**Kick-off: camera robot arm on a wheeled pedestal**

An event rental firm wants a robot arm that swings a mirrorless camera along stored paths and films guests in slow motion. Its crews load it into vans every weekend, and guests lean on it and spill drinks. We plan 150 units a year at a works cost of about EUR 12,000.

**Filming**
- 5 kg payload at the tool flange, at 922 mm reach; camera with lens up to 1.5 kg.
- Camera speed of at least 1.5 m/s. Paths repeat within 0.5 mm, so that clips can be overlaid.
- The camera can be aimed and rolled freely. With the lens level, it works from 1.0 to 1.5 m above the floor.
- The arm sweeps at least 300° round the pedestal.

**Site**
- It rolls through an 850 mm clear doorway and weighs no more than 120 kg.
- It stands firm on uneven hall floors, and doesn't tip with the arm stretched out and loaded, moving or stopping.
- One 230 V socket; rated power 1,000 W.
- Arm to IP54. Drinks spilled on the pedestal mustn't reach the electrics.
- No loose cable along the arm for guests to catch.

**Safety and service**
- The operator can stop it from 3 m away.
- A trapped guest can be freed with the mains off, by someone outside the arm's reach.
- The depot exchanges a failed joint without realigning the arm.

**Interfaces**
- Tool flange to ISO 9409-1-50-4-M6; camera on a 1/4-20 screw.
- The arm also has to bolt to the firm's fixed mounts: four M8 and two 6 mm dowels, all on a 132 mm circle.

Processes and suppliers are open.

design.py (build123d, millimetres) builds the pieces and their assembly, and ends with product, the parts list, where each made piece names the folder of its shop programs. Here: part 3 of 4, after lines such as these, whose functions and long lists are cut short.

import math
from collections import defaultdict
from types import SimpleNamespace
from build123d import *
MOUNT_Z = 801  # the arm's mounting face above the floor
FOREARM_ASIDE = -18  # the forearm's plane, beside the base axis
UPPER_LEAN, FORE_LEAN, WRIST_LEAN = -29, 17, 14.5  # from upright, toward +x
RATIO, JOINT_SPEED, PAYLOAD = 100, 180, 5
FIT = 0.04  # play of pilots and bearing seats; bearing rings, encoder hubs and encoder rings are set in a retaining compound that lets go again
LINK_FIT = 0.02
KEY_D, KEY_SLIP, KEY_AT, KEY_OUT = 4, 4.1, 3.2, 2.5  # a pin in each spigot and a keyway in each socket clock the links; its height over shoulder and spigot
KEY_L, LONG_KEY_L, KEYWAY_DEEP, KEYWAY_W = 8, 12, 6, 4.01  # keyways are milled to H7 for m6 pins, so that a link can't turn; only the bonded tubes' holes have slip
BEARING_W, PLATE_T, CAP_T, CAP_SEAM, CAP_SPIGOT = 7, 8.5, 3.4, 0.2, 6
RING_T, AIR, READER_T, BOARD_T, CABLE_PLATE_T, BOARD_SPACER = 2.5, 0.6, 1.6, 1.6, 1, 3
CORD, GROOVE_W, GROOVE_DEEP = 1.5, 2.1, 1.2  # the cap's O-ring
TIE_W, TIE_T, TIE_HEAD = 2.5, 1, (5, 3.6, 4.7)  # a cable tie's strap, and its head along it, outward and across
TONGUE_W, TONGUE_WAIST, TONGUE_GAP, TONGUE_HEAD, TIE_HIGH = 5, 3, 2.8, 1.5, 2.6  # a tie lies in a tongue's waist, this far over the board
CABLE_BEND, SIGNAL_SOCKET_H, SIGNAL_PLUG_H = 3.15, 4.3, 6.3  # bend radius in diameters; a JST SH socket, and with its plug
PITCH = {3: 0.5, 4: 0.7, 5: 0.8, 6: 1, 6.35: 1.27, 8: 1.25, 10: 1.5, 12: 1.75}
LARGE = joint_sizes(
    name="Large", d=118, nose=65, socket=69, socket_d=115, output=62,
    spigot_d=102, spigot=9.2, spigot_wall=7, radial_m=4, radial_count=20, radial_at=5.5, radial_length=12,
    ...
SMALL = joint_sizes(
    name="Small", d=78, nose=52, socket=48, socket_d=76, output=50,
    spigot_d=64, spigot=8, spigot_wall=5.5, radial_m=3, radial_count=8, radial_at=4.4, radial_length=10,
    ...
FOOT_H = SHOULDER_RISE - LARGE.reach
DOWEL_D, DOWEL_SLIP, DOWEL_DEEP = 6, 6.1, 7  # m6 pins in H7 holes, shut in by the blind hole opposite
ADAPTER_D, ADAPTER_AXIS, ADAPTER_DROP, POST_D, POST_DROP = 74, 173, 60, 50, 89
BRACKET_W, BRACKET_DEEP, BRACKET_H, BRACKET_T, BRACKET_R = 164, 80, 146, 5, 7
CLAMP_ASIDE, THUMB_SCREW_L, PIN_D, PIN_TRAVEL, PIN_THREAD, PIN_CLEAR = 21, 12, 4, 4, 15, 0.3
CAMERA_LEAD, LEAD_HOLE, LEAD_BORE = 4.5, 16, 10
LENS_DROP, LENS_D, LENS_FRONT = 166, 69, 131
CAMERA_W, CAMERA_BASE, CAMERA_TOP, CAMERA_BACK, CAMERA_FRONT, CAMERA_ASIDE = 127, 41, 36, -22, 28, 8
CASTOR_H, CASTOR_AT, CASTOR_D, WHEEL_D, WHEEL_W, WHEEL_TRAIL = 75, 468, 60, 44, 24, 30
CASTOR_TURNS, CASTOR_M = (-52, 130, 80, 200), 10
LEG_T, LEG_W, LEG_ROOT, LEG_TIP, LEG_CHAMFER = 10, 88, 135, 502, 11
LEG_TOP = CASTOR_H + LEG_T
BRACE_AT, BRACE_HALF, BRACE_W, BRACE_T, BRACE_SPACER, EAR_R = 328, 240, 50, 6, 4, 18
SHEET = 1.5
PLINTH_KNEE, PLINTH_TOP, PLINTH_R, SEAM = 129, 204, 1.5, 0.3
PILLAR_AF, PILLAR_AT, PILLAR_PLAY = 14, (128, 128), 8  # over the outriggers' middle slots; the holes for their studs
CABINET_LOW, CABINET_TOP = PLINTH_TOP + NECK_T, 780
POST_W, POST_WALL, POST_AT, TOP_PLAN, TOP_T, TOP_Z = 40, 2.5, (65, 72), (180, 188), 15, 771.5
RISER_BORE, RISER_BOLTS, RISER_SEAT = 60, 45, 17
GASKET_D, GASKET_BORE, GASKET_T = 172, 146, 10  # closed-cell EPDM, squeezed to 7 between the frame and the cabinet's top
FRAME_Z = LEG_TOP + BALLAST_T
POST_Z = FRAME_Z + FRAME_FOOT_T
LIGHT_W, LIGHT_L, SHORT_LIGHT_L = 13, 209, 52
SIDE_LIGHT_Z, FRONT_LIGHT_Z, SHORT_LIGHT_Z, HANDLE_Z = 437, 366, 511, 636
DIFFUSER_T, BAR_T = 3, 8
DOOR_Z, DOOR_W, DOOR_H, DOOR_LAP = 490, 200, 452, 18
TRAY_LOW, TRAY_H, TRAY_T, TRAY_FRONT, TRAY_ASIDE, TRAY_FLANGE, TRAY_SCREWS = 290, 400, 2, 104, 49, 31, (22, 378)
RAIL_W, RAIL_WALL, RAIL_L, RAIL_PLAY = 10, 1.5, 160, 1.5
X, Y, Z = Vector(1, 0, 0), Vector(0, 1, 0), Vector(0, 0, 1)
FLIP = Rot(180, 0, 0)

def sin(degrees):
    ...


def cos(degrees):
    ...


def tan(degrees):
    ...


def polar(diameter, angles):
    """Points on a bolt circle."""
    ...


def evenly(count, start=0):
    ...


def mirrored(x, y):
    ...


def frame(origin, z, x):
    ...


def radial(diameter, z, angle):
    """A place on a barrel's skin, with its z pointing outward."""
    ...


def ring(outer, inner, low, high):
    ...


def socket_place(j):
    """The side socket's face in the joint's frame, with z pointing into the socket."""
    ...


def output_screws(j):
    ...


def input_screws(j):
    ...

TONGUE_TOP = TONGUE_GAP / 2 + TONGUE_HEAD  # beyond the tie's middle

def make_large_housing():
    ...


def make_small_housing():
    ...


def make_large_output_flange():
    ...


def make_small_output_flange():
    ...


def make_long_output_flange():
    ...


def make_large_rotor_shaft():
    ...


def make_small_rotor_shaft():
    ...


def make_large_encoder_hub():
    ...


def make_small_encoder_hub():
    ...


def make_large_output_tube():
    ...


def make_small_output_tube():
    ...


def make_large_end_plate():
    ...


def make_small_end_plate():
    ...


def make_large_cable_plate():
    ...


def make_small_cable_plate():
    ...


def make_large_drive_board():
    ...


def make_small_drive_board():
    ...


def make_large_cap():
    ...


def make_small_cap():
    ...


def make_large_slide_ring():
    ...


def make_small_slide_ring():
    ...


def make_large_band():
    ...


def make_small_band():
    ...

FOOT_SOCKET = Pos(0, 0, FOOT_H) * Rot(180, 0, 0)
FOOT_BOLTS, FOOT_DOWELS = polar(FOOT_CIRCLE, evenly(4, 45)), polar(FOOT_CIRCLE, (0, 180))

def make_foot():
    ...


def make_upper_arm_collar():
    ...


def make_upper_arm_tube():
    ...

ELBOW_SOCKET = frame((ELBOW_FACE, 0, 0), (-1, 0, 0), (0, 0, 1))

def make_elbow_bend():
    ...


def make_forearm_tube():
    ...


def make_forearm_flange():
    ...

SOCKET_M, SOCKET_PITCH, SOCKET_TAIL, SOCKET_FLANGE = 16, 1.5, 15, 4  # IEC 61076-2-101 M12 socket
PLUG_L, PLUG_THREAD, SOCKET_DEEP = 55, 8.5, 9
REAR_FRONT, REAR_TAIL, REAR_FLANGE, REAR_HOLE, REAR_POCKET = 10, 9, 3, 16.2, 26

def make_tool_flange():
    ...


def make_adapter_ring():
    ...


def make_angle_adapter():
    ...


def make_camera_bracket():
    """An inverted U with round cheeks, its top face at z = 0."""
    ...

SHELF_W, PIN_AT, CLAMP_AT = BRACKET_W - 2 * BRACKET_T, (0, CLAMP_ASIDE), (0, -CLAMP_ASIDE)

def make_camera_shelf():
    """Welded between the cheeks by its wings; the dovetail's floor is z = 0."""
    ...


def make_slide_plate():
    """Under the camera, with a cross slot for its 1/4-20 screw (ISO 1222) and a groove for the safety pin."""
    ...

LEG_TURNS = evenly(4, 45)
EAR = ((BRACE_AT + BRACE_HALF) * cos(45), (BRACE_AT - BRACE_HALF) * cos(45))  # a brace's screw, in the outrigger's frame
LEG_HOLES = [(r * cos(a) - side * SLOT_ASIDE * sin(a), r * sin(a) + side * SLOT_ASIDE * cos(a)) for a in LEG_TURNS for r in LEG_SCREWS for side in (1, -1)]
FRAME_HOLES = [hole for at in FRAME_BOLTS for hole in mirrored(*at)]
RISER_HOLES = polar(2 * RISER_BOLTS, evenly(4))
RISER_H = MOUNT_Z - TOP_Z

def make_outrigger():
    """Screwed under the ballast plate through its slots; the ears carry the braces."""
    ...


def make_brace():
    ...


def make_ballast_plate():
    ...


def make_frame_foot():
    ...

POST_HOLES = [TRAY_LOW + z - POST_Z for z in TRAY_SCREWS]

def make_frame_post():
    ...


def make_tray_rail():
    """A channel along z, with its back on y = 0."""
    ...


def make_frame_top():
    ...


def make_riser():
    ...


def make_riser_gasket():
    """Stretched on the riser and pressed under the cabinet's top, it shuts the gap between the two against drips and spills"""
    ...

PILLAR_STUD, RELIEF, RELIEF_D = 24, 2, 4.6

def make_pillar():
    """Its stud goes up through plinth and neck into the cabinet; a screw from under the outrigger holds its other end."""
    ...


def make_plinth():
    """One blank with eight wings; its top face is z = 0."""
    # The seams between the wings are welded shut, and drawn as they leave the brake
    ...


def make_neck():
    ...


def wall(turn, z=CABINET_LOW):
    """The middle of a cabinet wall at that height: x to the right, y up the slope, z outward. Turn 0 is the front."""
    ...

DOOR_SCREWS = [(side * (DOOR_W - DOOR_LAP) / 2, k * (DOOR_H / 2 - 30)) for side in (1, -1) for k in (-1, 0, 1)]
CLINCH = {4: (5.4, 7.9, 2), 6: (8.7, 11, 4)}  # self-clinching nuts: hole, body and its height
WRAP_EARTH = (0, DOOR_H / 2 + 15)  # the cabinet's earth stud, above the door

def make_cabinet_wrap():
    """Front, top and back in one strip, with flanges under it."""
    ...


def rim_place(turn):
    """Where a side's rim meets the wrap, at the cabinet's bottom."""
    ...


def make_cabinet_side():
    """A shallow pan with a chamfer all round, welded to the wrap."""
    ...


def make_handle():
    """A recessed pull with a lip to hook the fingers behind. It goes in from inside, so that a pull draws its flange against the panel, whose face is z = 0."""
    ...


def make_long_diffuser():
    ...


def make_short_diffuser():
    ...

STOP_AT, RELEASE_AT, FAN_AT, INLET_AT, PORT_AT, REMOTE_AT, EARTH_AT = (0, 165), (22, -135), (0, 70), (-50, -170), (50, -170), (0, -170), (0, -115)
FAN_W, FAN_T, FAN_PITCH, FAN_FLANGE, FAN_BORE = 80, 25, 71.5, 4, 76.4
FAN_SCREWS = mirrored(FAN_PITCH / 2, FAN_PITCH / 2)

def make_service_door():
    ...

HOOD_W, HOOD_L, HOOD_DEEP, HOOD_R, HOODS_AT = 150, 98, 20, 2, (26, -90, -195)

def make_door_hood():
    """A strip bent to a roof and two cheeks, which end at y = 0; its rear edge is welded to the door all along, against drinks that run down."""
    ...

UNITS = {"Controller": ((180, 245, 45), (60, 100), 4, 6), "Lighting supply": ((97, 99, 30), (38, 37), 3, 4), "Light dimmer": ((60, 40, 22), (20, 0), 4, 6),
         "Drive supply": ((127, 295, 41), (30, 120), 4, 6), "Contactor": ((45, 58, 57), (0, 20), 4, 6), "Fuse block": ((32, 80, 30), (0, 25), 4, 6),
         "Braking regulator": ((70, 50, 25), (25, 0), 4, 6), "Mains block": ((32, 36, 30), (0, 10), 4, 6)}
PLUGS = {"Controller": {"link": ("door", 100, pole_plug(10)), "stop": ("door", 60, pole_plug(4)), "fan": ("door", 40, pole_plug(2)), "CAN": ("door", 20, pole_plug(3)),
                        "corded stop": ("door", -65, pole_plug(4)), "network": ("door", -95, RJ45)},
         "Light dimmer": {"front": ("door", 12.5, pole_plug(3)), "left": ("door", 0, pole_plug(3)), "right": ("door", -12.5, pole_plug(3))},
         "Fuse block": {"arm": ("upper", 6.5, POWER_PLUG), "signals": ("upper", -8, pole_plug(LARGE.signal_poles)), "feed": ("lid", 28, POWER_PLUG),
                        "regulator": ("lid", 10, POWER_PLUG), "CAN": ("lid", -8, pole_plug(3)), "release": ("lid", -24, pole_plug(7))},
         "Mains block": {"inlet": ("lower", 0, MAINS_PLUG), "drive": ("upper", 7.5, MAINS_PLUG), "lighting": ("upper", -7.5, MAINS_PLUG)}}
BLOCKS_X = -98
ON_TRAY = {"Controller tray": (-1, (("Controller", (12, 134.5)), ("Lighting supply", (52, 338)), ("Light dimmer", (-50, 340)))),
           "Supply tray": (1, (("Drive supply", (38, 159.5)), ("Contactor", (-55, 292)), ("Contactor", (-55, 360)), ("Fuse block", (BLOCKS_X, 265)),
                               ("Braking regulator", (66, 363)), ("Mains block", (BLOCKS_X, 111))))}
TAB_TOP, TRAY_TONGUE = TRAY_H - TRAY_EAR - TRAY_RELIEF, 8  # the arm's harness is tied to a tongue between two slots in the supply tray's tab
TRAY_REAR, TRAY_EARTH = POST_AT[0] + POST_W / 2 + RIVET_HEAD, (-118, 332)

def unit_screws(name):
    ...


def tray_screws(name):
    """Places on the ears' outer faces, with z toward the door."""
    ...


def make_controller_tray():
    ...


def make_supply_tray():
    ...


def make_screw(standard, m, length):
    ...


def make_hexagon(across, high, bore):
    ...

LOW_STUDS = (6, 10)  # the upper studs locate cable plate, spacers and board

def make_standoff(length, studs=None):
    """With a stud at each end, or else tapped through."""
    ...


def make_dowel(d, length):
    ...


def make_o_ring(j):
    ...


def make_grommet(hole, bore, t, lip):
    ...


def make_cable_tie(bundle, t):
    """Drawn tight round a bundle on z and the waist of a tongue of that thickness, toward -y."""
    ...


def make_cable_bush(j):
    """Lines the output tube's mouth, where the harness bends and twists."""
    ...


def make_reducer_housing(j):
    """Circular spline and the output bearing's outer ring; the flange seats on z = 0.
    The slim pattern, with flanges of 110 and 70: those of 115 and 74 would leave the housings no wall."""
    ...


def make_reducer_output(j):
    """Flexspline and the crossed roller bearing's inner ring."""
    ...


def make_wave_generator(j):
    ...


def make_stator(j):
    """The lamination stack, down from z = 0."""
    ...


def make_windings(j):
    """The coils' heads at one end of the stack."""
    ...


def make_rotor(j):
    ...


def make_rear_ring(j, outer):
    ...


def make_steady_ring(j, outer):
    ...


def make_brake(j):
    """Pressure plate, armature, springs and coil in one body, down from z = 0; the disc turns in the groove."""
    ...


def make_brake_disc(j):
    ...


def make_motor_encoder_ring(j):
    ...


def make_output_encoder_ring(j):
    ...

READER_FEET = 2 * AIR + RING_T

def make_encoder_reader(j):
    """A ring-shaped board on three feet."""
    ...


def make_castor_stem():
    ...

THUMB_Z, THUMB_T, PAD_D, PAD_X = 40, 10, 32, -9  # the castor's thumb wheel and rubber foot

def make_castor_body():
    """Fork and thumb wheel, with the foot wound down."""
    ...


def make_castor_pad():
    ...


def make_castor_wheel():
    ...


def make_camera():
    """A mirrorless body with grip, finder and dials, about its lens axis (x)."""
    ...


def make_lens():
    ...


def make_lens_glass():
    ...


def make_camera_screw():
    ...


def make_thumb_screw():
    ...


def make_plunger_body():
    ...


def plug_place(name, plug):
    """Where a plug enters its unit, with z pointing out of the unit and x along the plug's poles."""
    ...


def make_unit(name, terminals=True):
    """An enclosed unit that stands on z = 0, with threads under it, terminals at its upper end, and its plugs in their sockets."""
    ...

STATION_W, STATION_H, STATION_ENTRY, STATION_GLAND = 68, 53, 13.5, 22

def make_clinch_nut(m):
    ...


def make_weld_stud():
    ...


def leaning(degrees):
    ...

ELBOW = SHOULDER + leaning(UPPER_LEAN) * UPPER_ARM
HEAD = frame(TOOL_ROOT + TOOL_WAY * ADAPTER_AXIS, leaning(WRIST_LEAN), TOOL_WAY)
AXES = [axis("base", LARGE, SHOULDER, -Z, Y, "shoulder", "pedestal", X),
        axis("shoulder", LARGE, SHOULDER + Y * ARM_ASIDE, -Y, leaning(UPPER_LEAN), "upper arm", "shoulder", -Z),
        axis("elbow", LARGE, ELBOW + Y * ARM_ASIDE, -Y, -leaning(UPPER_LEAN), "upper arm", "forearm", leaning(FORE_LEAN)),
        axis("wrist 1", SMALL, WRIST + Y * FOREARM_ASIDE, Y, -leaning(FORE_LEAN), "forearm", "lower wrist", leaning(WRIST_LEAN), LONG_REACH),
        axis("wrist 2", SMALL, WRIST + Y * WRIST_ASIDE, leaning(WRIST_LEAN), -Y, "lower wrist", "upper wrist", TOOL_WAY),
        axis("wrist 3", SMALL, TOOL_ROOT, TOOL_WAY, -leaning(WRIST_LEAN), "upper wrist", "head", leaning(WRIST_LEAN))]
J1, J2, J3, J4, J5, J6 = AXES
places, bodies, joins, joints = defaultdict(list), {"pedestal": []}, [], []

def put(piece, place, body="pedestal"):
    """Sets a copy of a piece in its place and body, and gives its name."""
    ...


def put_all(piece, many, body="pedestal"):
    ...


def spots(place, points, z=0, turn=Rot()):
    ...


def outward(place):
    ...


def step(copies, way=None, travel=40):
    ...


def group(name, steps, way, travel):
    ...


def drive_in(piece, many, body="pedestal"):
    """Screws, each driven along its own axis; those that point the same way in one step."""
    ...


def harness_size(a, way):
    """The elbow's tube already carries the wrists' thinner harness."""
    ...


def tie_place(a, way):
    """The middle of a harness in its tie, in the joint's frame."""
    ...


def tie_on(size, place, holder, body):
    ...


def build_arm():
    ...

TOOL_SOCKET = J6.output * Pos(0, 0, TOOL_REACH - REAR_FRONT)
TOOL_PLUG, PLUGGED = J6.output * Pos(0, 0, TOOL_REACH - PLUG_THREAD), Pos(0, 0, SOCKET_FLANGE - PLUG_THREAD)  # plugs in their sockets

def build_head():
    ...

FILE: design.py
def build_base():
    """Ballast plate, outriggers, braces and castors, put together upside down."""
    steps = [step(put("Ballast plate", Pos(0, 0, LEG_TOP)))]
    legs = [Rot(0, 0, a) * Pos(0, 0, CASTOR_H) for a in LEG_TURNS]
    ears = [leg * Pos(EAR[0], side * EAR[1]) for leg in legs for side in (1, -1)]
    steps += [step(put_all("Outrigger", legs), -Z), step(put_all("Washer M6", spots(Pos(), LEG_HOLES, CASTOR_H - 1.6)), -Z),
              *drive_in("Cap screw M6x20", spots(Pos(), LEG_HOLES, CASTOR_H - 1.6, FLIP)),
              step(put_all("Brace spacer", [ear * Pos(0, 0, LEG_T) for ear in ears]), Z),
              step(put_all("Brace", [Rot(0, 0, a) * Pos(0, BRACE_AT, LEG_TOP + BRACE_SPACER) for a in evenly(4)]), Z),
              *drive_in("Cap screw M6x20", [ear * FLIP for ear in ears])]
    for k, ((x, y), turn) in enumerate(zip(polar(2 * CASTOR_AT, LEG_TURNS), CASTOR_TURNS), 1):
        at, fork, wheel = Pos(x, y) * Rot(0, 0, turn), f"castor {k}", f"wheel {k}"
        axle = at * Pos(WHEEL_TRAIL, 0, WHEEL_D / 2) * Rot(90, 0, 0)
        steps.append(step([put("Castor stem", at), put("Castor body", at, fork), put("Castor pad", at * Pos(PAD_X, 0), fork), put("Castor wheel", axle, wheel)], -Z))
        joints.extend([{"name": fork, "type": "hinge", "on": "pedestal", "moves": fork, "at": [x, y, CASTOR_H], "axis": Z},
                       {"name": wheel, "type": "hinge", "on": fork, "moves": wheel, "at": axle.position, "axis": outward(axle)}])
    return steps


TRAYS = {name: frame((0, hand * TRAY_ASIDE, TRAY_LOW), -hand * Y, hand * X) for name, (hand, _) in ON_TRAY.items()}
DOOR = wall(180, DOOR_Z)
LIGHTS = [("Long", wall(0, FRONT_LIGHT_Z)), ("Short", wall(0, SHORT_LIGHT_Z)), ("Long", wall(90, SIDE_LIGHT_Z)), ("Long", wall(270, SIDE_LIGHT_Z))]


def unit_places(name):
    return [TRAYS[tray] * Pos(hand * x, high, TRAY_T) for tray, (hand, units) in ON_TRAY.items() for unit, (x, high) in units if unit == name]


# Where the earth studs' heads bear, and the metal that each clamps
EARTHS = {"Service door": (DOOR * Pos(*EARTH_AT, SHEET), SHEET), "Cabinet wrap": (DOOR * Pos(*WRAP_EARTH), SHEET),
          **{name: (TRAYS[name] * Pos(hand * TRAY_EARTH[0], TRAY_EARTH[1]) * FLIP, TRAY_T) for name, (hand, _) in ON_TRAY.items()}}
FRAME_EARTH = frame((-POST_AT[0] - POST_W / 2, POST_AT[1], DOOR_Z + 80), -X, Z)  # a stud welded on a rear post, masked from the powder


def earth_stud(panel, *way_out):
    """A screw of its own, on bare metal."""
    # The wires' ring terminals and their second nut go on its free end and are not drawn
    at, t = EARTHS[panel]
    under = [put("Toothed washer", at * Pos(0, 0, -t) * FLIP), put("Nut M4", at * Pos(0, 0, -t - 0.5) * FLIP)]
    return [*drive_in("Earth stud", [at]), *[{"put": [copy], "path": [outward(at) * -20, *way_out]} for copy in under]]


def build_frame():
    foot, top = put("Frame foot", Pos(0, 0, FRAME_Z)), put("Frame top", Pos(0, 0, TOP_Z - TOP_T))
    posts = put_all("Frame post", [Pos(x, y, POST_Z) for x, y in mirrored(*POST_AT)])
    joins.extend([post, plate, "weld"] for post in posts for plate in (foot, top))  # MIG fillets, in a jig
    nuts = [[put("Rivet nut", places["Frame post"][k] * radial(POST_W, z, 180)), posts[k], "crimp"] for k in (1, 2) for z in POST_HOLES]
    rails = {(side, way): put("Tray rail", frame((-RAIL_L / 2, side * (POST_AT[1] - POST_W / 2 - RAIL_W / 2), z), X, Y * way))
             for side in (1, -1) for z, way in ((TRAY_LOW - RAIL_WALL, 1), (TRAY_LOW + TRAY_H + RAIL_PLAY + RAIL_WALL, -1))}
    stud = put("Frame earth stud", FRAME_EARTH)
    joins.extend([*nuts, [stud, posts[1], "weld"], *[[rail, post, "weld"] for (side, _), rail in rails.items() for post in (posts[:2] if side > 0 else posts[2:])]])
    welded = [step(foot), step(posts, Z), step(list(rails.values()), -X, 180), step(top, Z), step([stud, *[nut for nut, _, _ in nuts]], -X, 20),
              step(put("Toothed washer", FRAME_EARTH * Pos(0, 0, 1)), -X), step(put("Nut M4", FRAME_EARTH * Pos(0, 0, 1.5)), -X)]
    riser = Pos(0, 0, TOP_Z)
    pins = put_all("Dowel", spots(riser, FOOT_DOWELS, RISER_H - DOWEL_DEEP))
    joins.extend([pin, "Riser-1", "press"] for pin in pins)
    return [*group("frame", welded, Z, 30), *drive_in("Cap screw M10x20", spots(Pos(), FRAME_HOLES, POST_Z)),
            step(put("Riser", riser), Z), *drive_in("Cap screw M8x30", spots(riser, RISER_HOLES, RISER_SEAT)), step(pins, Z),
            step(put("Riser gasket", Pos(0, 0, CABINET_TOP - SHEET / 2 - GASKET_T)), Z)]


def build_tray(name):
    """Loaded and wired on the bench, slid in along its rails and screwed to a rear post."""
    hand, units = ON_TRAY[name]
    loaded = [step(put(name, TRAYS[name])), *earth_stud(name)]
    for unit, (x, high) in units:
        place, (m, length) = TRAYS[name] * Pos(hand * x, high, TRAY_T), UNITS[unit][2:]
        loaded += [step(put(unit, place), outward(place)), *drive_in(f"Button screw M{m}x{length}", spots(place, unit_screws(unit), -TRAY_T, FLIP))]
    return [*group(name.lower(), loaded, -X, 300), *drive_in("Button screw M5x16", [TRAYS[name] * at for at in tray_screws(name)])]


# The corded stop button and the brake release lie behind the pedestal, each in its coiled cord of 5 m, and are carried out of the arm's reach for work
STATION_AT, RELEASE_UNIT_AT, CORD_D, COIL_D, COIL_TURNS = (-470, 560), (-620, 780), 5, 210, 6
STOP_SOCKET, RELEASE_SOCKET = DOOR * Pos(*REMOTE_AT, SHEET), DOOR * Pos(*RELEASE_AT, SHEET)
TRAY_TIE = TRAYS["Supply tray"] * frame((BLOCKS_X, TAB_TOP - TONGUE_TOP, TRAY_T + LARGE.harness / 2), -Y, X)


def build_cabinet():
    wrap, sides = put("Cabinet wrap", Pos()), put_all("Cabinet side", (rim_place(90), rim_place(270)))
    nuts, corners = put_all("Clinch nut M4", spots(DOOR, DOOR_SCREWS, -SHEET, FLIP)), mirrored(*PILLAR_AT)
    feet = put_all("Clinch nut M6", spots(Pos(), corners, CABINET_LOW + SHEET))
    joins.extend([*[[side, wrap, "weld"] for side in sides], *[[nut, wrap, "press"] for nut in nuts + feet]])  # TIG seams, ground flush
    shell = [step(wrap), step(nuts, -outward(DOOR), 10), step(feet, Z, 10), *earth_stud("Cabinet wrap", Y * 200), step(sides[0], Y), step(sides[1], -Y)]
    for (size, at), panel in zip(LIGHTS, (wrap, wrap, *sides)):
        opal, bar = put(f"{size} diffuser", at * Pos(0, 0, -DIFFUSER_T)), put(f"{size} light bar", at * Pos(0, 0, -SHEET))
        joins.extend([[bar, panel, "glue"], [opal, bar, "glue"]])  # acrylic foam tape
        shell += [{"put": [bar], "path": [outward(at) * -110, Z * -450]}, step(opal, outward(at), 15)]
    for turn, side in zip((90, 270), sides):
        at = wall(turn, HANDLE_Z)
        joins.append([put("Handle", at), side, "glue"])
        shell.append({"put": [joins[-1][0]], "path": [outward(at) * -80, Z * -500]})
    shell += [step(put("Neck", Pos(0, 0, PLINTH_TOP)), -Z), step(put("Plinth", Pos(0, 0, PLINTH_TOP)), -Z),
              *drive_in("Pillar", spots(Pos(), corners, PLINTH_TOP - SHEET, FLIP))]
    return [*group("cabinet", shell, Z, 720), step(put_all("Washer M6", spots(Pos(), corners, CASTOR_H - 1.6)), -Z),
            *drive_in("Cap screw M6x35", spots(Pos(), corners, CASTOR_H - 1.6, FLIP)), *[s for name in ON_TRAY for s in build_tray(name)]]


def close_cabinet():
    """The arm's harness is tied and plugged, then the door's leads, and the door goes on."""
    face, out = DOOR * Pos(0, 0, SHEET), outward(DOOR)
    door, inlet = put("Service door", DOOR), put("Mains inlet", face * Pos(*INLET_AT))
    hoods = put_all("Door hood", spots(face, [(0, y) for y in HOODS_AT]))
    joins.extend([[inlet, door, "snap"], *[[hood, door, "weld"] for hood in hoods]])
    fitted = [step(door), step(hoods, out), step(inlet, out, 50),
              step([put(piece, face * Pos(*at)) for piece, at in (("Emergency stop", STOP_AT), ("Network port", PORT_AT))], out, 55),
              step(put_all("Panel nut", spots(DOOR, (STOP_AT, PORT_AT), 0, FLIP)), -out, 55), step(put("Fan", DOOR * Pos(*FAN_AT)), -out),
              *drive_in("Button screw M4x10", spots(face * Pos(*FAN_AT), FAN_SCREWS)),
              *[{"put": [put("Nut M4", DOOR * Pos(*FAN_AT) * Pos(x, y, -FAN_FLANGE) * FLIP)], "path": [out * -8, Y * -x]} for x, y in FAN_SCREWS],
              step([put("Stop socket", STOP_SOCKET), put("Release socket", RELEASE_SOCKET)], out),
              step(put_all("Socket nut", spots(DOOR, (REMOTE_AT, RELEASE_AT), 0, FLIP)), -out), *earth_stud("Service door")]
    return [tie_on("Tray", TRAY_TIE, "Supply tray-1", "pedestal"), *group("door", fitted, out, 60), *drive_in("Button screw M4x6", spots(face, DOOR_SCREWS)),
            *drive_in("Stop plug", [STOP_SOCKET * PLUGGED]), step([put("Stop station", Pos(*STATION_AT)), put("Stop station button", Pos(*STATION_AT, STATION_H))], Z),
            *drive_in("Release plug", [RELEASE_SOCKET * PLUGGED]), step(put("Brake release unit", Pos(*RELEASE_UNIT_AT)), Z)]


# ================================================================ cables
def cable(d, finish, *corners):
    """A cable through corners (body, point), each rounded with a little over three diameters."""
    points = [Vector(p) for _, p in corners]
    ways = [(b - a).normalized() for a, b in zip(points, points[1:])]
    through = [[corners[0][0], points[0], ways[0]]]
    for (body, _), here, come, go in zip(corners[1:], points[1:], ways, ways[1:]):
        back = CABLE_BEND * d * tan(come.get_angle(go) / 2)
        through += [[body, here - come * back, come], [body, here + go * back, go]] if back > 0.1 else [[body, here, go]]
    return {"d": d, "finish": finish, "through": [*through, [corners[-1][0], points[-1], ways[-1]]]}


def inside(a, *points):
    return [(a.carrier, (a.at * Pos(*p)).position) for p in points]


# A harness is three loose wires side by side, each with its angle in the bundle: 48 V, 0 V, and the signal lead with the CAN pair and the release lines.
WIRES = {"red": 60, "black": -60, "grey": 180}


def in_bundle(h, colour):
    """A wire's place in the bundle; the 48 V core lies on the side of its pin."""
    (x, y), = polar(h.harness - h.core, [WIRES[colour]])
    return Vector(x, math.copysign(1, h.plus_pin) * y)


def to_plug(a, way, colour):
    """From the cable plate through the tie, and in a free arch to the plug: a core dives to its side-entry plug, the signal lead comes down from above."""
    j, h, face = a.j, harness_size(a, way), a.j.board - BOARD_T
    x, y, _ = tie_place(a, way) + in_bundle(h, colour)
    tool = a is J6 and way == "tube"
    if colour == "grey" or tool:
        u, v = j.plugs["outlet" if tool else f"{way}_signal"]
        u, peak = u + (-1.5 if colour == "red" else 1.5) * tool, SIGNAL_PLUG_H + CABLE_BEND * h.signal
        arch = [(x, y, peak), (u, -v, peak), (u, -v, SIGNAL_SOCKET_H)]
    else:
        u, v = j.plugs[way if h is j else "outlet"]
        mouth, v, bend = u + h.plug_mouth, (h.plus_pin if colour == "red" else -h.plus_pin) - v, CABLE_BEND * h.core
        peak = TIE_HIGH + TIE_W / 2 + bend
        dive = math.degrees(math.acos(1 - (peak - h.plug_h) / bend / 2)) - 4
        low = mouth + h.plug_l + bend * tan(dive / 2)
        arch = [(x, y, peak), (low + (peak - h.plug_h) / tan(dive), v, peak), (low, v, h.plug_h), (mouth, v, h.plug_h)]
    return inside(a, (x, y, j.cable_plate + 2), *[(u, v, face - high) for u, v, high in arch])


def by_tube(a, colour):
    """From the board's plug into the output tube, where the wires lie in one loose turn: its slack takes the joint's twist."""
    j, turns = a.j, evenly(5, WIRES[colour])[:4]
    start = j.cable_plate + 2
    levels = [start + (j.reach - start) * (k + 1) / 5 for k in range(4)]
    return [*to_plug(a, "tube", colour)[::-1], *inside(a, *[(x, y, z) for (x, y), z in zip(polar(2 * j.tube_bore / 3, turns), levels)])]


def by_socket(a, colour):
    """From the side socket past the stator to the board's side plug."""
    j, (u, v, _) = a.j, in_bundle(a.j, colour)
    return [*inside(a, (j.socket, v, -u), (j.way_x + u, v, -u), (j.way_x + u, v, j.brake)), *to_plug(a, "socket", colour)]


def harness(h, way):
    """The three wires along a way, which gives the corners for each colour."""
    return [cable(h.signal if colour == "grey" else h.core, f"{colour} plastic", *way(colour)) for colour in WIRES]


def joint_leads(a):
    """Motor, thermistor, brake and encoder leads, side by side through the notches of end plate and board."""
    j, rim, top, coils = a.j, a.j.brake_d / 2, a.j.board - BOARD_T, (a.j.lead_at - 2, a.j.plate + 2)

    def lead(d, colour, name, x, start, y, high, pin):
        end = (j.plugs[name][0] + pin, -j.plugs[name][1], top - high)
        return cable(d, f"{colour} plastic", *inside(a, *[(x, *p) for p in (*start, (y, top - high))], end))

    beside = 1.5 * j.lead
    return [*[lead(j.lead, colour, "motor", j.lead * k, [coils, (rim + 1.6, j.brake + 1)], rim + 1.6, 5, 2.2 * j.lead * k) for k, colour in zip((-1, 0, 1), ("red", "yellow", "blue"))],
            *[lead(0.9, "white", "brake", beside + 0.5 + 0.95 * k, [(rim + 0.3, j.brake_end + 3)], rim + 0.3, 5 - 1.2 * k, 0) for k in (0, 1)],
            lead(1.2, "brown", "thermistor", -beside - 0.7, [coils, (rim + 2.2, j.brake + 1)], rim + 2.2, 6, 0),
            lead(1.6, "grey", "encoder", -beside - 0.9, [(rim + 0.2, j.brake_end - READER_FEET - READER_T)], rim + 0.2, 4, 0)]


def terminal(name, x, copy=0):
    """A unit's terminal, that far forward of its middle."""
    _, high, deep = UNITS[name][0]
    return (unit_places(name)[copy] * Pos(0, high / 2 - 4, deep / 2 + 1)).position + X * x


def plug(name, which, aside=0):
    """Where a lead leaves a unit's plug, that far along its poles."""
    return (unit_places(name)[0] * plug_place(name, which) * Pos(aside, 0, PLUGS[name][which][2][2])).position


def behind_door(at, deep, shift=0):
    return (DOOR * Pos(at[0] + shift, at[1], SHEET - deep)).position


def wire(d, finish, start, *moves):
    """A lead in the cabinet: from its start, each move goes along the named axes to those values; the last is its end."""
    points = [start]
    for move in moves:
        last = points[-1]
        points.append(move if isinstance(move, Vector) else Vector(move.get("x", last.X), move.get("y", last.Y), move.get("z", last.Z)))
    return cable(d, finish, *[("pedestal", p) for p in points])


def pair(colour, start, *moves):
    """Two cores side by side: the feed in that colour, the return black."""
    feed, apart = wire(1.5, f"{colour} plastic", start, *moves), Vector(1.2, 1.2, 1.2)
    return [feed, {**feed, "finish": "black plastic", "through": [[body, at + apart, way] for body, at, way in feed["through"]]}]


def over(d, colour, start, z, end, y=None):
    """Up to that height, across, and down to its end; a covered terminal is entered from the side, coming down at y."""
    down = [dict(x=end.X, y=end.Y)] if y is None else [dict(x=end.X, y=y), dict(z=end.Z)]
    return wire(d, f"{colour} plastic", start, dict(z=z), *down, end)

def mains_wiring():
    """Sheathed cables, on a way of their own: low on the supply tray, and up the gap between the trays."""
    inlet, drive, lighting = plug("Mains block", "inlet"), terminal("Drive supply", 45), terminal("Lighting supply", 27)
    door, wrap, controller, supply = [(at * Pos(0, 0, -12)).position for at, _ in EARTHS.values()]
    post = (FRAME_EARTH * Pos(0, 0, 12)).position
    return [
        wire(6, "black plastic", behind_door(INLET_AT, 40), dict(x=inlet.X, y=inlet.Y), inlet),
        wire(6, "black plastic", plug("Mains block", "drive"), dict(z=478), dict(x=-50, y=2), dict(x=42), dict(z=640), dict(x=drive.X), dict(z=drive.Z), drive),
        wire(6, "black plastic", plug("Mains block", "lighting"), dict(z=492), dict(x=-50, y=2), dict(x=32), dict(z=710), dict(x=lighting.X, y=lighting.Y), lighting),
        wire(2.5, "yellow plastic", behind_door(INLET_AT, 40, -8), dict(x=-116), dict(z=door.Z), dict(x=-138), dict(y=0), door),
        wire(2.5, "yellow plastic", door, dict(y=62), dict(x=-108, z=wrap.Z), wrap),
        wire(2.5, "yellow plastic", door, dict(x=-135, z=door.Z + 15), dict(y=post.Y), dict(z=post.Z), post),
        wire(2.5, "yellow plastic", post, dict(x=-135), dict(z=supply.Z), dict(y=15), dict(x=supply.X), supply),
        wire(2.5, "yellow plastic", supply, controller)]


def drive_wiring():
    (line, load, coil), (line_2, load_2, coil_2) = [[terminal("Contactor", x, k) for x in (13.5, 4.5, -13.5)] for k in (0, 1)]
    plus, minus, spill = plug("Fuse block", "feed", 3.8), plug("Fuse block", "feed", -3.8), terminal("Braking regulator", -18)
    enable, can = terminal("Drive supply", -27), plug("Controller", "CAN")
    link = lambda k, end, y: wire(3, "grey plastic", plug("Controller", "link", -10 * k), dict(x=-107 - 3 * k), dict(z=560 + 4 * k), dict(x=end.X, y=y), dict(z=end.Z), end)
    return [
        wire(4, "red plastic", terminal("Drive supply", -45), dict(y=-20), dict(x=line.X, z=line.Z), line),
        wire(4, "red plastic", load, dict(y=-16), dict(z=700), dict(x=line_2.X, y=line_2.Y), line_2),
        over(4, "red", load_2, 708, plus, -21), wire(4, "black plastic", terminal("Drive supply", -54), dict(y=-27), dict(x=minus.X, z=minus.Z), minus),
        wire(3, "red plastic", plug("Fuse block", "regulator"), dict(y=-17), dict(x=-79), dict(z=718), dict(x=spill.X, y=spill.Y), spill),
        # from the controller's plug: the supply's enable input, and each contactor's coil and mirror contact
        link(-1, enable, -12), link(0, coil_2, -22), link(1, coil, -34),
        wire(3, "grey plastic", plug("Fuse block", "CAN"), dict(y=-9), dict(x=-118, z=505), dict(y=can.Y, z=can.Z), can)]


def door_wiring():
    stop, remote, port, fan = [plug("Controller", which) for which in ("stop", "corded stop", "network", "fan")]
    release = plug("Fuse block", "release")
    return [
        wire(3.5, "yellow plastic", behind_door(STOP_AT, 38, 10.5), dict(y=stop.Y), dict(x=-113.5, z=610), dict(z=stop.Z), stop),
        wire(3.5, "yellow plastic", behind_door(REMOTE_AT, SOCKET_TAIL), dict(x=-135), dict(x=-110, y=remote.Y, z=remote.Z), remote),
        wire(4, "blue plastic", behind_door(PORT_AT, 30), dict(x=-128), dict(x=-112, y=port.Y, z=port.Z), port),
        wire(4, "orange plastic", behind_door(RELEASE_AT, SOCKET_TAIL), dict(x=-132), dict(y=-14, z=470), dict(x=release.X, z=500), dict(z=release.Z), release),
        *pair("red", behind_door(FAN_AT, FAN_T + SHEET, -12), dict(x=-116), dict(z=490), dict(y=fan.Y, z=fan.Z), fan)]


def coiled_cord(socket, at, *way):
    """From its plug on the door down between plinth and brace, along the floor, and in a coil round its box."""
    start, middle, r = socket * PLUGGED, Vector(*at, CORD_D / 2), COIL_D / 2
    coil = [["pedestal", middle + Vector(r * cos(a), r * sin(a), CORD_D * a / 360), Vector(-sin(a), cos(a))] for a in range(0, 360 * COIL_TURNS, 90)]
    gland = Vector(*at) + Vector(STATION_W / 2 + STATION_GLAND, 0, STATION_ENTRY)
    lead = wire(CORD_D, "black rubber", *[(start * Pos(0, 0, PLUG_L + k)).position for k in (0, 22)], way[0], dict(z=middle.Z), *way[1:], coil[0][1] - Y * 60, coil[0][1])
    tail = wire(CORD_D, "black rubber", coil[-1][1], coil[-1][1] + X * 20, gland + Vector(30, -40), gland + X * 30, gland)
    return {**lead, "through": lead["through"] + coil[1:-1] + tail["through"]}


def cords():
    return [coiled_cord(STOP_SOCKET, STATION_AT, Vector(-275, 140, 240), dict(y=420)),
            coiled_cord(RELEASE_SOCKET, RELEASE_UNIT_AT, Vector(-262, 165, 260), dict(y=420), dict(x=-350, y=680))]


def light_wiring():
    logic, dim = terminal("Controller", 18), terminal("Light dimmer", 18)
    bars = [(at * Pos(0, (LIGHT_L if size == "Long" else SHORT_LIGHT_L) / 2, -SHEET - BAR_T)).position for size, at in LIGHTS]
    colours = terminal("Light dimmer", 9)
    return [
        *pair("red", terminal("Lighting supply", -27), dict(y=-10), dict(z=560), dict(y=logic.Y), logic),
        *pair("red", terminal("Lighting supply", -18), dict(z=692), dict(x=dim.X), dim),
        wire(3, "grey plastic", terminal("Controller", -18), dict(y=-5), dict(z=680), dict(x=colours.X, y=colours.Y), colours),
        # three cores to each bar: 24 V, 0 V and data
        wire(3.5, "white plastic", plug("Light dimmer", "front"), dict(x=-107.5), dict(z=732), dict(x=115), dict(y=0, z=bars[1].Z), bars[1]),
        wire(3.5, "white plastic", bars[1] + Y * 5, dict(x=bars[1].X - 18), dict(z=bars[0].Z), bars[0] + Y * 5),
        *[wire(3.5, "white plastic", plug("Light dimmer", which), dict(x=x), dict(y=y, z=z), dict(x=-92, y=side * 102), dict(z=585), dict(x=0, y=side * 122), dict(z=bar.Z), bar)
          for which, side, x, y, z, bar in (("left", -1, -111.5, -36, 700, bars[3]), ("right", 1, -115.5, -22, 742, bars[2]))]]


def camera_lead():
    """From the tool plug down the adapter's post, along under the bracket's top, to the camera's ports."""
    under, beside = -POST_DROP - BRACKET_T - 9, SHELF_W / 2 - 7
    way = [("head", (0, 0, 0)), ("head", (0, 0, under)), ("head", (0, beside, under)), ("camera", (0, beside, -LENS_DROP)), ("camera", (0, CAMERA_W / 2 - CAMERA_ASIDE, -LENS_DROP))]
    return cable(CAMERA_LEAD, "black rubber", ("head", (TOOL_PLUG * Pos(0, 0, PLUG_L)).position), *[(body, (HEAD * Pos(*p)).position) for body, p in way])


def to_cabinet(colour):
    """From the base joint down through riser and frame, through the tie on the supply tray, to the fuse block."""
    (u, v, _), tie = in_bundle(LARGE, colour), TRAY_TIE.position
    end = plug("Fuse block", "signals") if colour == "grey" else plug("Fuse block", "arm", math.copysign(3.8, v))
    over_tie, level = tie + Vector(u, v), TOP_Z - TOP_T - 16 + u
    corners = [Vector(u, v, MOUNT_Z + FOOT_H), Vector(u, v, level), Vector(over_tie.X, over_tie.Y, level), over_tie - Z * 8, end + Z * 8, end]
    return [*by_tube(J1, colour), *[("pedestal", p) for p in corners]]


def to_forearm(colour):
    (u, v, _), up = in_bundle(SMALL, colour), leaning(FORE_LEAN)
    bend = [ELBOW + Y * 25 - up * u, ELBOW + Y * (FOREARM_ASIDE - u) + up * 43]
    return [*by_tube(J3, colour), *[("forearm", p + Plane(J4.at).y_dir * v) for p in bend], *by_socket(J4, colour)]


def arm_wiring():
    onward = lambda a, b: harness(a.j, lambda colour: [*by_tube(a, colour), *by_socket(b, colour)])
    tail = lambda side: ("head", (TOOL_SOCKET * Pos(0, 2 * side, -REAR_TAIL)).position)
    return [*harness(LARGE, to_cabinet), *onward(J2, J1), *harness(LARGE, lambda colour: [*by_socket(J2, colour)[::-1], *by_socket(J3, colour)]),
            *harness(SMALL, to_forearm), *onward(J4, J5), *onward(J5, J6),
            # the tool socket's two twisted pairs: 12 V, and the shutter
            *[cable(SMALL.core, f"{colour} plastic", *by_tube(J6, colour), tail(side)) for colour, side in (("red", 1), ("black", -1))],
            *[lead for a in AXES for lead in joint_leads(a)]]


# ================================================================ bill of materials
BLACK, POWDER, BARE = "#303032 paint", "#2e2e30 paint", "aluminium"
AL, CAST, STEEL, DC01 = "aluminium 6061-T6", "aluminium A356", "mild steel S235", "steel DC01"
JOINT_PIECES = {"housing": (CAST, BLACK), "output flange": (AL, BARE), "rotor shaft": ("alloy steel 42CrMo4", "blackened steel"),
                "encoder hub": (AL, BARE), "output tube": ("stainless steel 304", "stainless steel"), "end plate": (AL, BARE), "cable plate": ("stainless steel 304", "stainless steel"),
                "drive board": ("FR4", "green plastic"), "cap": (AL, BLACK), "slide ring": ("PTFE", "black plastic"), "band": ("rubber EPDM", "#303032 plastic")}
MADE = {**{f"{j.name} {piece}": look for j in (LARGE, SMALL) for piece, look in JOINT_PIECES.items()},
        "Long output flange": (AL, BLACK), "Foot": (AL, BLACK), "Upper arm collar": (AL, "#b4b4b6 paint"), "Upper arm tube": (AL, BLACK),
        "Elbow bend": (CAST, BLACK), "Forearm tube": (AL, BLACK), "Forearm flange": (AL, BLACK),
        "Tool flange": (AL, "polished aluminium"), "Adapter ring": (AL, "polished aluminium"), "Angle adapter": (CAST, BLACK),
        "Camera bracket": ("aluminium 5052-H32", BLACK), "Camera shelf": (AL, BLACK), "Slide plate": (AL, "black anodised aluminium"),
        "Ballast plate": (STEEL, POWDER), "Outrigger": (STEEL, POWDER), "Brace": (STEEL, POWDER), "Frame foot": (STEEL, POWDER),
        "Frame post": (STEEL, POWDER), "Frame top": (STEEL, POWDER), "Riser": (AL, BLACK), "Pillar": (AL, BARE), "Plinth": (DC01, POWDER),
        "Neck": ("acetal (POM)", "black plastic"), "Cabinet wrap": (DC01, POWDER), "Cabinet side": (DC01, POWDER), "Service door": (DC01, POWDER), "Door hood": (DC01, POWDER),
        "Handle": ("PA12", "#262628 plastic"), "Long diffuser": ("acrylic", "white plastic"), "Short diffuser": ("acrylic", "white plastic"),
        "Controller tray": ("galvanised steel DX51D", "zinc steel"), "Supply tray": ("galvanised steel DX51D", "zinc steel"), "Tray rail": (STEEL, POWDER),
        "Riser gasket": ("foam", "black rubber")}
SCREWS = {f"{kind} screw M{m}x{length}": (standard, m, length) for kind, standard, sizes in (
    ("Cap", "ISO4762", ((3, 8), (3, 12), (3, 16), (4, 10), (4, 16), (5, 14), (6, 16), (6, 20), (6, 35), (8, 25), (8, 30), (10, 20))),
    ("Button", "ISO7380", ((3, 4), (3, 20), (3, 25), (4, 6), (4, 10), (5, 16))), ("Countersunk", "ISO10642", ((3, 8), (3, 10), (4, 10), (4, 12))),
    ("Bright countersunk", "ISO10642", ((3, 10),))) for m, length in sizes}


def threads(m, points, start, end, male=False, pitch=None):
    return [{"male": male, "d": m, "pitch": pitch or PITCH[m], "from": [x, y, start], "to": [x, y, end]} for x, y in points]


def bought(name, material, finish, grams, tapped=None):
    return {"bought": name, "material": material, "finish": finish, "grams": grams, **({"threads": tapped} if tapped else {})}


def joint_units(j, torque, holding, grams):
    """What is bought for one size of joint; grams in the order of the pieces."""
    gear = f"strain wave reducer with crossed roller bearing, hollow unit {j.gear_size}, high-torque series, {RATIO} to 1, {j.nominal} N m at 2000 rpm, {j.rated} N m average, bore {j.gear_bore}, flange {j.gear_d}"
    motor = f"frameless torque motor {j.stator_d} x {j.stack}, bore {j.rotor_bore}, {torque} N m, 48 V, wound for {RATIO * JOINT_SPEED // 6} rpm, with thermistor"
    bearing, brake = f"thin section bearing {j.journal} x {j.bearing_d} x {BEARING_W}, radial", f"spring-applied hollow brake {holding} N m, 24 V, {j.brake_d} x {j.brake_t}"
    low, middle = j.input - j.seat, [(0, 0)]
    units = {"reducer housing": (gear, "alloy steel", "grey steel", None),
             "reducer output": (gear, "bearing steel", "bright steel", threads(j.gear_m, output_screws(j), j.gear_out, j.gear_out - 1.5 * j.gear_m - 0.5)),
             "wave generator": (gear, "alloy steel", "bright steel", threads(3, input_screws(j), low, low + 5)),
             "stator": (motor, "laminated silicon steel", "steel", None), "winding": (motor, "copper, potted", "copper", None),
             "rotor": (motor, "steel ring with neodymium magnets", "nickel", None),
             "bearing outer ring": (bearing, "bearing steel", "ground steel", None), "bearing inner ring": (bearing, "bearing steel", "ground steel", None),
             "brake": (brake, "steel", "zinc steel", None), "brake disc": (brake, "friction composite", "dark grey plastic", None),
             "motor encoder ring": (f"magnetic encoder ring {j.ring_d}, two tracks, absolute 16 bit", "stainless steel 430", "black plastic", None),
             "output encoder ring": (f"magnetic encoder ring {j.steady_d - 1.5:g}, absolute 17 bit", "stainless steel 430", "black plastic", None),
             "encoder reader": (f"dual magnetic encoder reader {j.brake_d}, 3.3 V, SPI", "FR4", "green plastic", None),
             "cable bush": ("flanged plain bush {} x {} x {}, flange {}, plastic".format(*j.bush), "PA6", "dark grey plastic", None),
             "low standoff": (f"male-male hexagon standoff M3 x {j.low_post}, studs {LOW_STUDS[0]} and {LOW_STUDS[1]}", "steel", "zinc steel",
                              threads(3, middle, 0, -LOW_STUDS[0], True) + threads(3, middle, j.low_post, j.low_post + LOW_STUDS[1], True)),
             "high standoff": (f"female-female hexagon standoff M3 x {j.high_post}", "steel", "zinc steel", threads(3, middle, j.high_post, 0))}
    return {f"{j.name} {piece}": bought(name, material, finish, weight, tapped) for (piece, (name, material, finish, tapped)), weight in zip(units.items(), grams)}


def bill_of_materials():
    castor, camera, middle = f"levelling castor 44, stem M{CASTOR_M}, with thumb wheel and rubber foot, 100 kg", "mirrorless camera with its battery, 7.2 V, and 24-70 zoom lens", [(0, 0)]
    station, plunger = f"corded emergency stop in a box {STATION_W} x {STATION_W} x {STATION_H} with M20 gland, two NC contacts, 24 V 2 A", f"index plunger M8x1, pin {PIN_D}, travel {PIN_TRAVEL}, no rest position"
    units = {"Controller": ("six-axis robot controller 24 V 15 W, CAN, two safety channels with contactor feedback, fan output, with its plugs", 1400),
             "Lighting supply": ("enclosed power supply 24 V 75 W, 3.2 A", 250), "Light dimmer": ("dimmer for addressable RGB LED bars 24 V 2 A, three plugged outputs, RS-485", 45),
             "Drive supply": ("enclosed power supply 48 V 1000 W, 21 A, with soft start and enable input", 1950),
             "Contactor": ("safety contactor 48 V 32 A, coil 24 V, with mirror contact", 300),
             "Fuse block": ("plug-in terminal block: two poles of 20 A with a blade fuse 58 V 15 A, and eight signal poles straight through, with its plugs", 110),
             "Braking regulator": ("shunt regulator 52 V with braking resistor 2.7 ohm, 100 W lasting, 1000 W for 2 s", 160),
             "Mains block": ("mains distribution block, three poles, 250 V 16 A, one inlet and two outlets, touch-proof, with its latched plugs", 75)}
    pieces = {name: {"folder": name.lower().replace(" ", "_"), "material": material, "finish": finish} for name, (material, finish) in MADE.items()}
    pieces["Pillar"]["threads"] = threads(6, middle, -RELIEF, -PILLAR_STUD, True)
    return {
        **pieces, **{name: {"bought": f"{standard} M{m}x{length}", "finish": "stainless steel" if "Bright" in name else "blackened steel"} for name, (standard, m, length) in SCREWS.items()},
        **joint_units(LARGE, 2.4, 2.2, (1330, 420, 200, 291, 85, 191, 35, 15, 455, 30, 14, 13, 17, 3, 4.6, 1.6)),
        **joint_units(SMALL, 0.5, 0.5, (440, 142, 60, 68, 35, 54, 18, 7, 100, 8, 8, 4, 6, 0.4, 3.9, 1.4)),
        **{f"{j.name} steady {ring} ring": {"bought": f"BEARING {j.steady_size}"} for j in (LARGE, SMALL) for ring in ("outer", "inner")},
        **{f"{j.name} O-ring": {"bought": f"ORING {j.room_d - 2 * CORD:g}x{CORD}"} for j in (LARGE, SMALL)},
        **{name: bought(text, *(("PA6", "grey plastic") if name.endswith("block") else ("aluminium", "aluminium")), grams,
                        threads(UNITS[name][2], unit_screws(name), 0, UNITS[name][3] - TRAY_T + 1)) for name, (text, grams) in units.items()},
        **{f"{size} cable tie": {**bought(f"cable tie {TIE_W} x 100, heat stabilised", "PA6", "black plastic", 0.3), "flexible": True} for size in ("Large", "Small", "Tray")},
        "Lead grommet": {**bought(f"rubber grommet for a {LEAD_HOLE} mm hole, {LEAD_HOLE} x {LEAD_BORE}, {BRACKET_T} mm panel, slit", "rubber", "black rubber", 1.4), "flexible": True},
        "Rivet nut": bought("blind rivet nut M5, flat head, sheet 0.5-3, steel", "steel", "zinc steel", 2, threads(5, middle, -6.5, -12)),
        "Board spacer": bought("spacer sleeve 3.2 x 5 x 3", "brass", "brass", 0.3),
        "Brace spacer": bought(f"spacer sleeve 6.4 x 24 x {BRACE_SPACER}", "steel", "blackened steel", 13),
        "Dowel": {"bought": "ISO2338 6x12"}, "Washer M6": {"bought": "ISO7089 M6"}, "Nut M4": {"bought": "ISO4032 M4"},
        "Key pin": {"bought": f"ISO2338 {KEY_D}x{KEY_L}"}, "Long key pin": {"bought": f"ISO2338 {KEY_D}x{LONG_KEY_L}"},
        **{f"Clinch nut M{m}": {"bought": f"CLINCH M{m}"} for m in CLINCH}, "Earth stud": {"bought": "ISO7380 M4x12"},
        "Frame earth stud": bought("weld stud M4 x 12, ISO 13918 PT, steel 4.8, copper plated", STEEL, "copper plated steel", 1.04, threads(4, middle, 1, 12, True)),
        "Thumb screw": bought(f"knurled thumb screw M6 x {THUMB_SCREW_L}, low, head 24 x 5", "stainless steel 303", "stainless steel", 19.3, threads(6, middle, 0, -THUMB_SCREW_L, True)),
        "Plunger body": bought(plunger, "steel", "zinc steel", 6, threads(8, middle, -1, -PIN_THREAD, True, 1)),
        "Plunger pin": bought(plunger, "steel", "black plastic", 6), "Plunger nut": {"bought": "ISO4035 M8x1"},
        "Castor stem": bought(castor, "steel", "zinc steel", 110, threads(CASTOR_M, middle, CASTOR_H, LEG_TOP, True)), "Castor body": bought(castor, "aluminium", "#8c8c8c paint", 290),
        "Castor pad": bought(castor, "rubber NBR", "dark grey rubber", 15), "Castor wheel": bought(castor, "PA6", "black plastic", 40),
        "Camera": bought(camera, "magnesium", "#2a2a2c plastic", 660, threads(6.35, middle, -CAMERA_BASE, 6 - CAMERA_BASE)),
        "Lens": bought(camera, "aluminium", "#343436 plastic", 400), "Lens glass": bought(camera, "glass", "#3c4238 plastic", 25),
        "Camera screw": bought("camera screw 1/4-20 x 9.5, hexagon socket", "stainless steel", "steel", 5, threads(6.35, middle, 0, -9.5, True)),
        "Long light bar": bought("addressable RGB LED bar 24 V 3 W in aluminium channel, 215 long", "aluminium", "aluminium", 30),
        "Short light bar": bought("addressable RGB LED bar 24 V 1 W in aluminium channel, 58 long", "aluminium", "aluminium", 9),
        "Fan": bought("axial fan 80 x 80 x 25, 24 V 2.4 W, 64 m3/h", "PBT", "black plastic", 74),
        "Emergency stop": bought("emergency stop, compact mushroom switch M22, two NC contacts, 24 V 2 A", "PA6", "red plastic", 60, threads(22, middle, 0, -20, True, 1)),
        "Stop station": bought(station, "ABS", "yellow plastic", 111), "Stop station button": bought(station, "PA6", "red plastic", 28),
        "Brake release unit": bought("hand-held brake release unit for six axes: key switch, six guarded hold-to-run buttons, own 24 V battery, outputs fused at 1 A", "ABS", "grey plastic", 520),
        "Network port": bought("RJ45 panel coupler M22", "PA6", "black plastic", 15, threads(22, middle, 0, -14, True, 1)),
        **{name: bought(f"M12 panel socket, {poles} poles, front mount M16 x 1.5, {rating}", "brass", "nickel", 21,
                        threads(SOCKET_M, middle, 0, -SOCKET_TAIL, True, SOCKET_PITCH) + threads(12, middle, SOCKET_FLANGE, SOCKET_FLANGE - SOCKET_DEEP, False, 1))
           for name, poles, rating in (("Stop socket", "five", "60 V 4 A"), ("Release socket", "eight", "30 V 2 A"))},
        "Tool socket": bought("M12 panel socket, five poles, rear mount M16 x 1.5, with potted leads, 60 V 4 A", "brass", "nickel", 21,
                              threads(SOCKET_M, middle, 0, REAR_FRONT, True, SOCKET_PITCH) + threads(12, middle, REAR_FRONT, REAR_FRONT - SOCKET_DEEP, False, 1)),
        **{name: bought(f"circular cable plug M12 A, {pins} pins, straight, {rating}", "PA6", "black plastic", 23, threads(12, middle, 0, PLUG_THREAD, True, 1))
           for name, pins, rating in (("Tool plug", 5, "60 V, 4 A"), ("Stop plug", 5, "60 V, 4 A"), ("Release plug", 8, "30 V, 2 A"))},
        "Socket nut": bought("panel nut M16 x 1.5", "brass", "nickel", 2.8, threads(SOCKET_M, middle, 0, 3, False, SOCKET_PITCH)),
        "Toothed washer": bought("toothed lock washer DIN 6797 A 4.3", "spring steel", "zinc steel", 0.2),
        "Panel nut": bought("panel nut M22 x 1", "brass", "nickel", 8, threads(22, middle, 0, 4, False, 1)),
        "Mains inlet": bought("IEC C14 mains inlet 230 V 10 A with switch, fuse and filter, snap-in", "PA6", "black plastic", 70)}


def tolerances():
    """Sockets and spigots are finished to a gauge, for 0.01 to 0.07 of play; the reducer's seat runs true to the end plate's."""
    socket = lambda j, place: {"at": (place * Pos(-j.spigot_d / 2, 0, j.radial_at)).position, "size": "H7"}
    spigot = lambda j: {"at": [(LINK_FIT - j.spigot_d) / 2, 0, j.radial_at], "size": "js6"}
    features = {"Foot": socket(LARGE, FOOT_SOCKET), "Elbow bend": socket(LARGE, ELBOW_SOCKET), "Tool flange": socket(SMALL, Pos()),
                **{piece: spigot(LARGE) for piece in ("Large output flange", "Upper arm collar")},
                **{piece: spigot(SMALL) for piece in ("Small output flange", "Long output flange", "Forearm flange")}}
    housings = {f"{j.name} housing": {"datums": [[-j.plate_circle / 2, 0, j.plate], [-j.room_d / 2, 0, j.brake]], "features": [
        socket(j, socket_place(j)), {"at": [-(j.gear_body + FIT) / 2, 0, j.seat - j.gear_depth / 2], "size": "H7", "position": 0.04}]} for j in (LARGE, SMALL)}
    return {**housings, **{piece: {"features": [feature]} for piece, feature in features.items()}}


def copies(piece, shape):
    return [place * shape for place in places[piece]]


if __name__ == "__main__":
    order = [*group("base", build_base(), Z, 30), *build_frame(), *build_cabinet(), *build_arm(), *close_cabinet(), *build_head()]
    assembly = Compound(children=[
        *copies("Large housing", make_large_housing()),  # Large housing
        *copies("Large output flange", make_large_output_flange()),  # Large output flange
        *copies("Large rotor shaft", make_large_rotor_shaft()),  # Large rotor shaft
        *copies("Large encoder hub", make_large_encoder_hub()),  # Large encoder hub
        *copies("Large output tube", make_large_output_tube()),  # Large output tube
        *copies("Large end plate", make_large_end_plate()),  # Large end plate
        *copies("Large cable plate", make_large_cable_plate()),  # Large cable plate
        *copies("Large drive board", make_large_drive_board()),  # Large drive board
        *copies("Large cap", make_large_cap()),  # Large cap
        *copies("Large slide ring", make_large_slide_ring()),  # Large slide ring
        *copies("Large band", make_large_band()),  # Large band
        *copies("Small housing", make_small_housing()),  # Small housing
        *copies("Small output flange", make_small_output_flange()),  # Small output flange
        *copies("Small rotor shaft", make_small_rotor_shaft()),  # Small rotor shaft
        *copies("Small encoder hub", make_small_encoder_hub()),  # Small encoder hub
        *copies("Small output tube", make_small_output_tube()),  # Small output tube
        *copies("Small end plate", make_small_end_plate()),  # Small end plate
        *copies("Small cable plate", make_small_cable_plate()),  # Small cable plate
        *copies("Small drive board", make_small_drive_board()),  # Small drive board
        *copies("Small cap", make_small_cap()),  # Small cap
        *copies("Small slide ring", make_small_slide_ring()),  # Small slide ring
        *copies("Small band", make_small_band()),  # Small band
        *copies("Long output flange", make_long_output_flange()),  # Long output flange
        *copies("Foot", make_foot()),  # Foot
        *copies("Upper arm collar", make_upper_arm_collar()),  # Upper arm collar
        *copies("Upper arm tube", make_upper_arm_tube()),  # Upper arm tube
        *copies("Elbow bend", make_elbow_bend()),  # Elbow bend
        *copies("Forearm tube", make_forearm_tube()),  # Forearm tube
        *copies("Forearm flange", make_forearm_flange()),  # Forearm flange
        *copies("Tool flange", make_tool_flange()),  # Tool flange
        *copies("Adapter ring", make_adapter_ring()),  # Adapter ring
        *copies("Angle adapter", make_angle_adapter()),  # Angle adapter
        *copies("Camera bracket", make_camera_bracket()),  # Camera bracket
        *copies("Camera shelf", make_camera_shelf()),  # Camera shelf
        *copies("Slide plate", make_slide_plate()),  # Slide plate
        *copies("Ballast plate", make_ballast_plate()),  # Ballast plate
        *copies("Outrigger", make_outrigger()),  # Outrigger
        *copies("Brace", make_brace()),  # Brace
        *copies("Frame foot", make_frame_foot()),  # Frame foot
        *copies("Frame post", make_frame_post()),  # Frame post
        *copies("Frame top", make_frame_top()),  # Frame top
        *copies("Riser", make_riser()),  # Riser
        *copies("Riser gasket", make_riser_gasket()),  # Riser gasket
        *copies("Pillar", make_pillar()),  # Pillar
        *copies("Plinth", make_plinth()),  # Plinth
        *copies("Neck", make_neck()),  # Neck
        *copies("Cabinet wrap", make_cabinet_wrap()),  # Cabinet wrap
        *copies("Cabinet side", make_cabinet_side()),  # Cabinet side
        *copies("Service door", make_service_door()),  # Service door
        *copies("Door hood", make_door_hood()),  # Door hood
        *copies("Handle", make_handle()),  # Handle
        *copies("Long diffuser", make_long_diffuser()),  # Long diffuser
        *copies("Short diffuser", make_short_diffuser()),  # Short diffuser
        *copies("Controller tray", make_controller_tray()),  # Controller tray
        *copies("Supply tray", make_supply_tray()),  # Supply tray
        *copies("Tray rail", make_tray_rail()),  # Tray rail
        *copies("Large reducer housing", make_reducer_housing(LARGE)),  # Large reducer housing
        *copies("Large reducer output", make_reducer_output(LARGE)),  # Large reducer output
        *copies("Large wave generator", make_wave_generator(LARGE)),  # Large wave generator
        *copies("Large stator", make_stator(LARGE)),  # Large stator
        *copies("Large winding", make_windings(LARGE)),  # Large winding
        *copies("Large rotor", make_rotor(LARGE)),  # Large rotor
        *copies("Large bearing outer ring", make_rear_ring(LARGE, outer=True)),  # Large bearing outer ring
        *copies("Large bearing inner ring", make_rear_ring(LARGE, outer=False)),  # Large bearing inner ring
        *copies("Large steady outer ring", make_steady_ring(LARGE, outer=True)),  # Large steady outer ring
        *copies("Large steady inner ring", make_steady_ring(LARGE, outer=False)),  # Large steady inner ring
        *copies("Large brake", make_brake(LARGE)),  # Large brake
        *copies("Large brake disc", make_brake_disc(LARGE)),  # Large brake disc
        *copies("Large motor encoder ring", make_motor_encoder_ring(LARGE)),  # Large motor encoder ring
        *copies("Large output encoder ring", make_output_encoder_ring(LARGE)),  # Large output encoder ring
        *copies("Large encoder reader", make_encoder_reader(LARGE)),  # Large encoder reader
        *copies("Large cable bush", make_cable_bush(LARGE)),  # Large cable bush
        *copies("Large low standoff", make_standoff(LARGE.low_post, LOW_STUDS)),  # Large low standoff
        *copies("Large high standoff", make_standoff(LARGE.high_post)),  # Large high standoff
        *copies("Large O-ring", make_o_ring(LARGE)),  # Large O-ring
        *copies("Small reducer housing", make_reducer_housing(SMALL)),  # Small reducer housing
        *copies("Small reducer output", make_reducer_output(SMALL)),  # Small reducer output
        *copies("Small wave generator", make_wave_generator(SMALL)),  # Small wave generator
        *copies("Small stator", make_stator(SMALL)),  # Small stator
        *copies("Small winding", make_windings(SMALL)),  # Small winding
        *copies("Small rotor", make_rotor(SMALL)),  # Small rotor
        *copies("Small bearing outer ring", make_rear_ring(SMALL, outer=True)),  # Small bearing outer ring
        *copies("Small bearing inner ring", make_rear_ring(SMALL, outer=False)),  # Small bearing inner ring
        *copies("Small steady outer ring", make_steady_ring(SMALL, outer=True)),  # Small steady outer ring
        *copies("Small steady inner ring", make_steady_ring(SMALL, outer=False)),  # Small steady inner ring
        *copies("Small brake", make_brake(SMALL)),  # Small brake
        *copies("Small brake disc", make_brake_disc(SMALL)),  # Small brake disc
        *copies("Small motor encoder ring", make_motor_encoder_ring(SMALL)),  # Small motor encoder ring
        *copies("Small output encoder ring", make_output_encoder_ring(SMALL)),  # Small output encoder ring
        *copies("Small encoder reader", make_encoder_reader(SMALL)),  # Small encoder reader
        *copies("Small cable bush", make_cable_bush(SMALL)),  # Small cable bush
        *copies("Small low standoff", make_standoff(SMALL.low_post, LOW_STUDS)),  # Small low standoff
        *copies("Small high standoff", make_standoff(SMALL.high_post)),  # Small high standoff
        *copies("Small O-ring", make_o_ring(SMALL)),  # Small O-ring
        *copies("Controller", make_unit("Controller")),  # Controller
        *copies("Lighting supply", make_unit("Lighting supply")),  # Lighting supply
        *copies("Light dimmer", make_unit("Light dimmer")),  # Light dimmer
        *copies("Drive supply", make_unit("Drive supply")),  # Drive supply
        *copies("Contactor", make_unit("Contactor")),  # Contactor
        *copies("Fuse block", make_unit("Fuse block", terminals=False)),  # Fuse block
        *copies("Braking regulator", make_unit("Braking regulator")),  # Braking regulator
        *copies("Mains block", make_unit("Mains block", terminals=False)),  # Mains block
        *copies("Large cable tie", make_cable_tie(LARGE.harness, CABLE_PLATE_T)),  # Large cable tie
        *copies("Small cable tie", make_cable_tie(SMALL.harness, CABLE_PLATE_T)),  # Small cable tie
        *copies("Tray cable tie", make_cable_tie(LARGE.harness, TRAY_T)),  # Tray cable tie
        *copies("Lead grommet", make_grommet(LEAD_HOLE, LEAD_BORE, BRACKET_T, LEAD_HOLE + 2)),  # Lead grommet
        *copies("Board spacer", ring(5, 3.2, 0, BOARD_SPACER)),  # Board spacer
        *copies("Brace spacer", ring(24, 6.4, 0, BRACE_SPACER)),  # Brace spacer
        *copies("Dowel", make_dowel(DOWEL_D, 12)),  # Dowel
        *copies("Key pin", make_dowel(KEY_D, KEY_L)),  # Key pin
        *copies("Long key pin", make_dowel(KEY_D, LONG_KEY_L)),  # Long key pin
        *copies("Washer M6", ring(12, 6.4, 0, 1.6)),  # Washer M6
        *copies("Nut M4", make_hexagon(7, 3.2, 4)),  # Nut M4
        *copies("Clinch nut M4", make_clinch_nut(4)),  # Clinch nut M4
        *copies("Clinch nut M6", make_clinch_nut(6)),  # Clinch nut M6
        *copies("Frame earth stud", make_weld_stud()),  # Frame earth stud
        *copies("Earth stud", make_screw("ISO7380", 4, 12)),  # Earth stud
        *copies("Castor stem", make_castor_stem()),  # Castor stem
        *copies("Castor body", make_castor_body()),  # Castor body
        *copies("Castor pad", make_castor_pad()),  # Castor pad
        *copies("Castor wheel", make_castor_wheel()),  # Castor wheel
        *copies("Camera", make_camera()),  # Camera
        *copies("Lens", make_lens()),  # Lens
        *copies("Lens glass", make_lens_glass()),  # Lens glass
        *copies("Camera screw", make_camera_screw()),  # Camera screw
        *copies("Thumb screw", make_thumb_screw()),  # Thumb screw
        *copies("Plunger body", make_plunger_body()),  # Plunger body
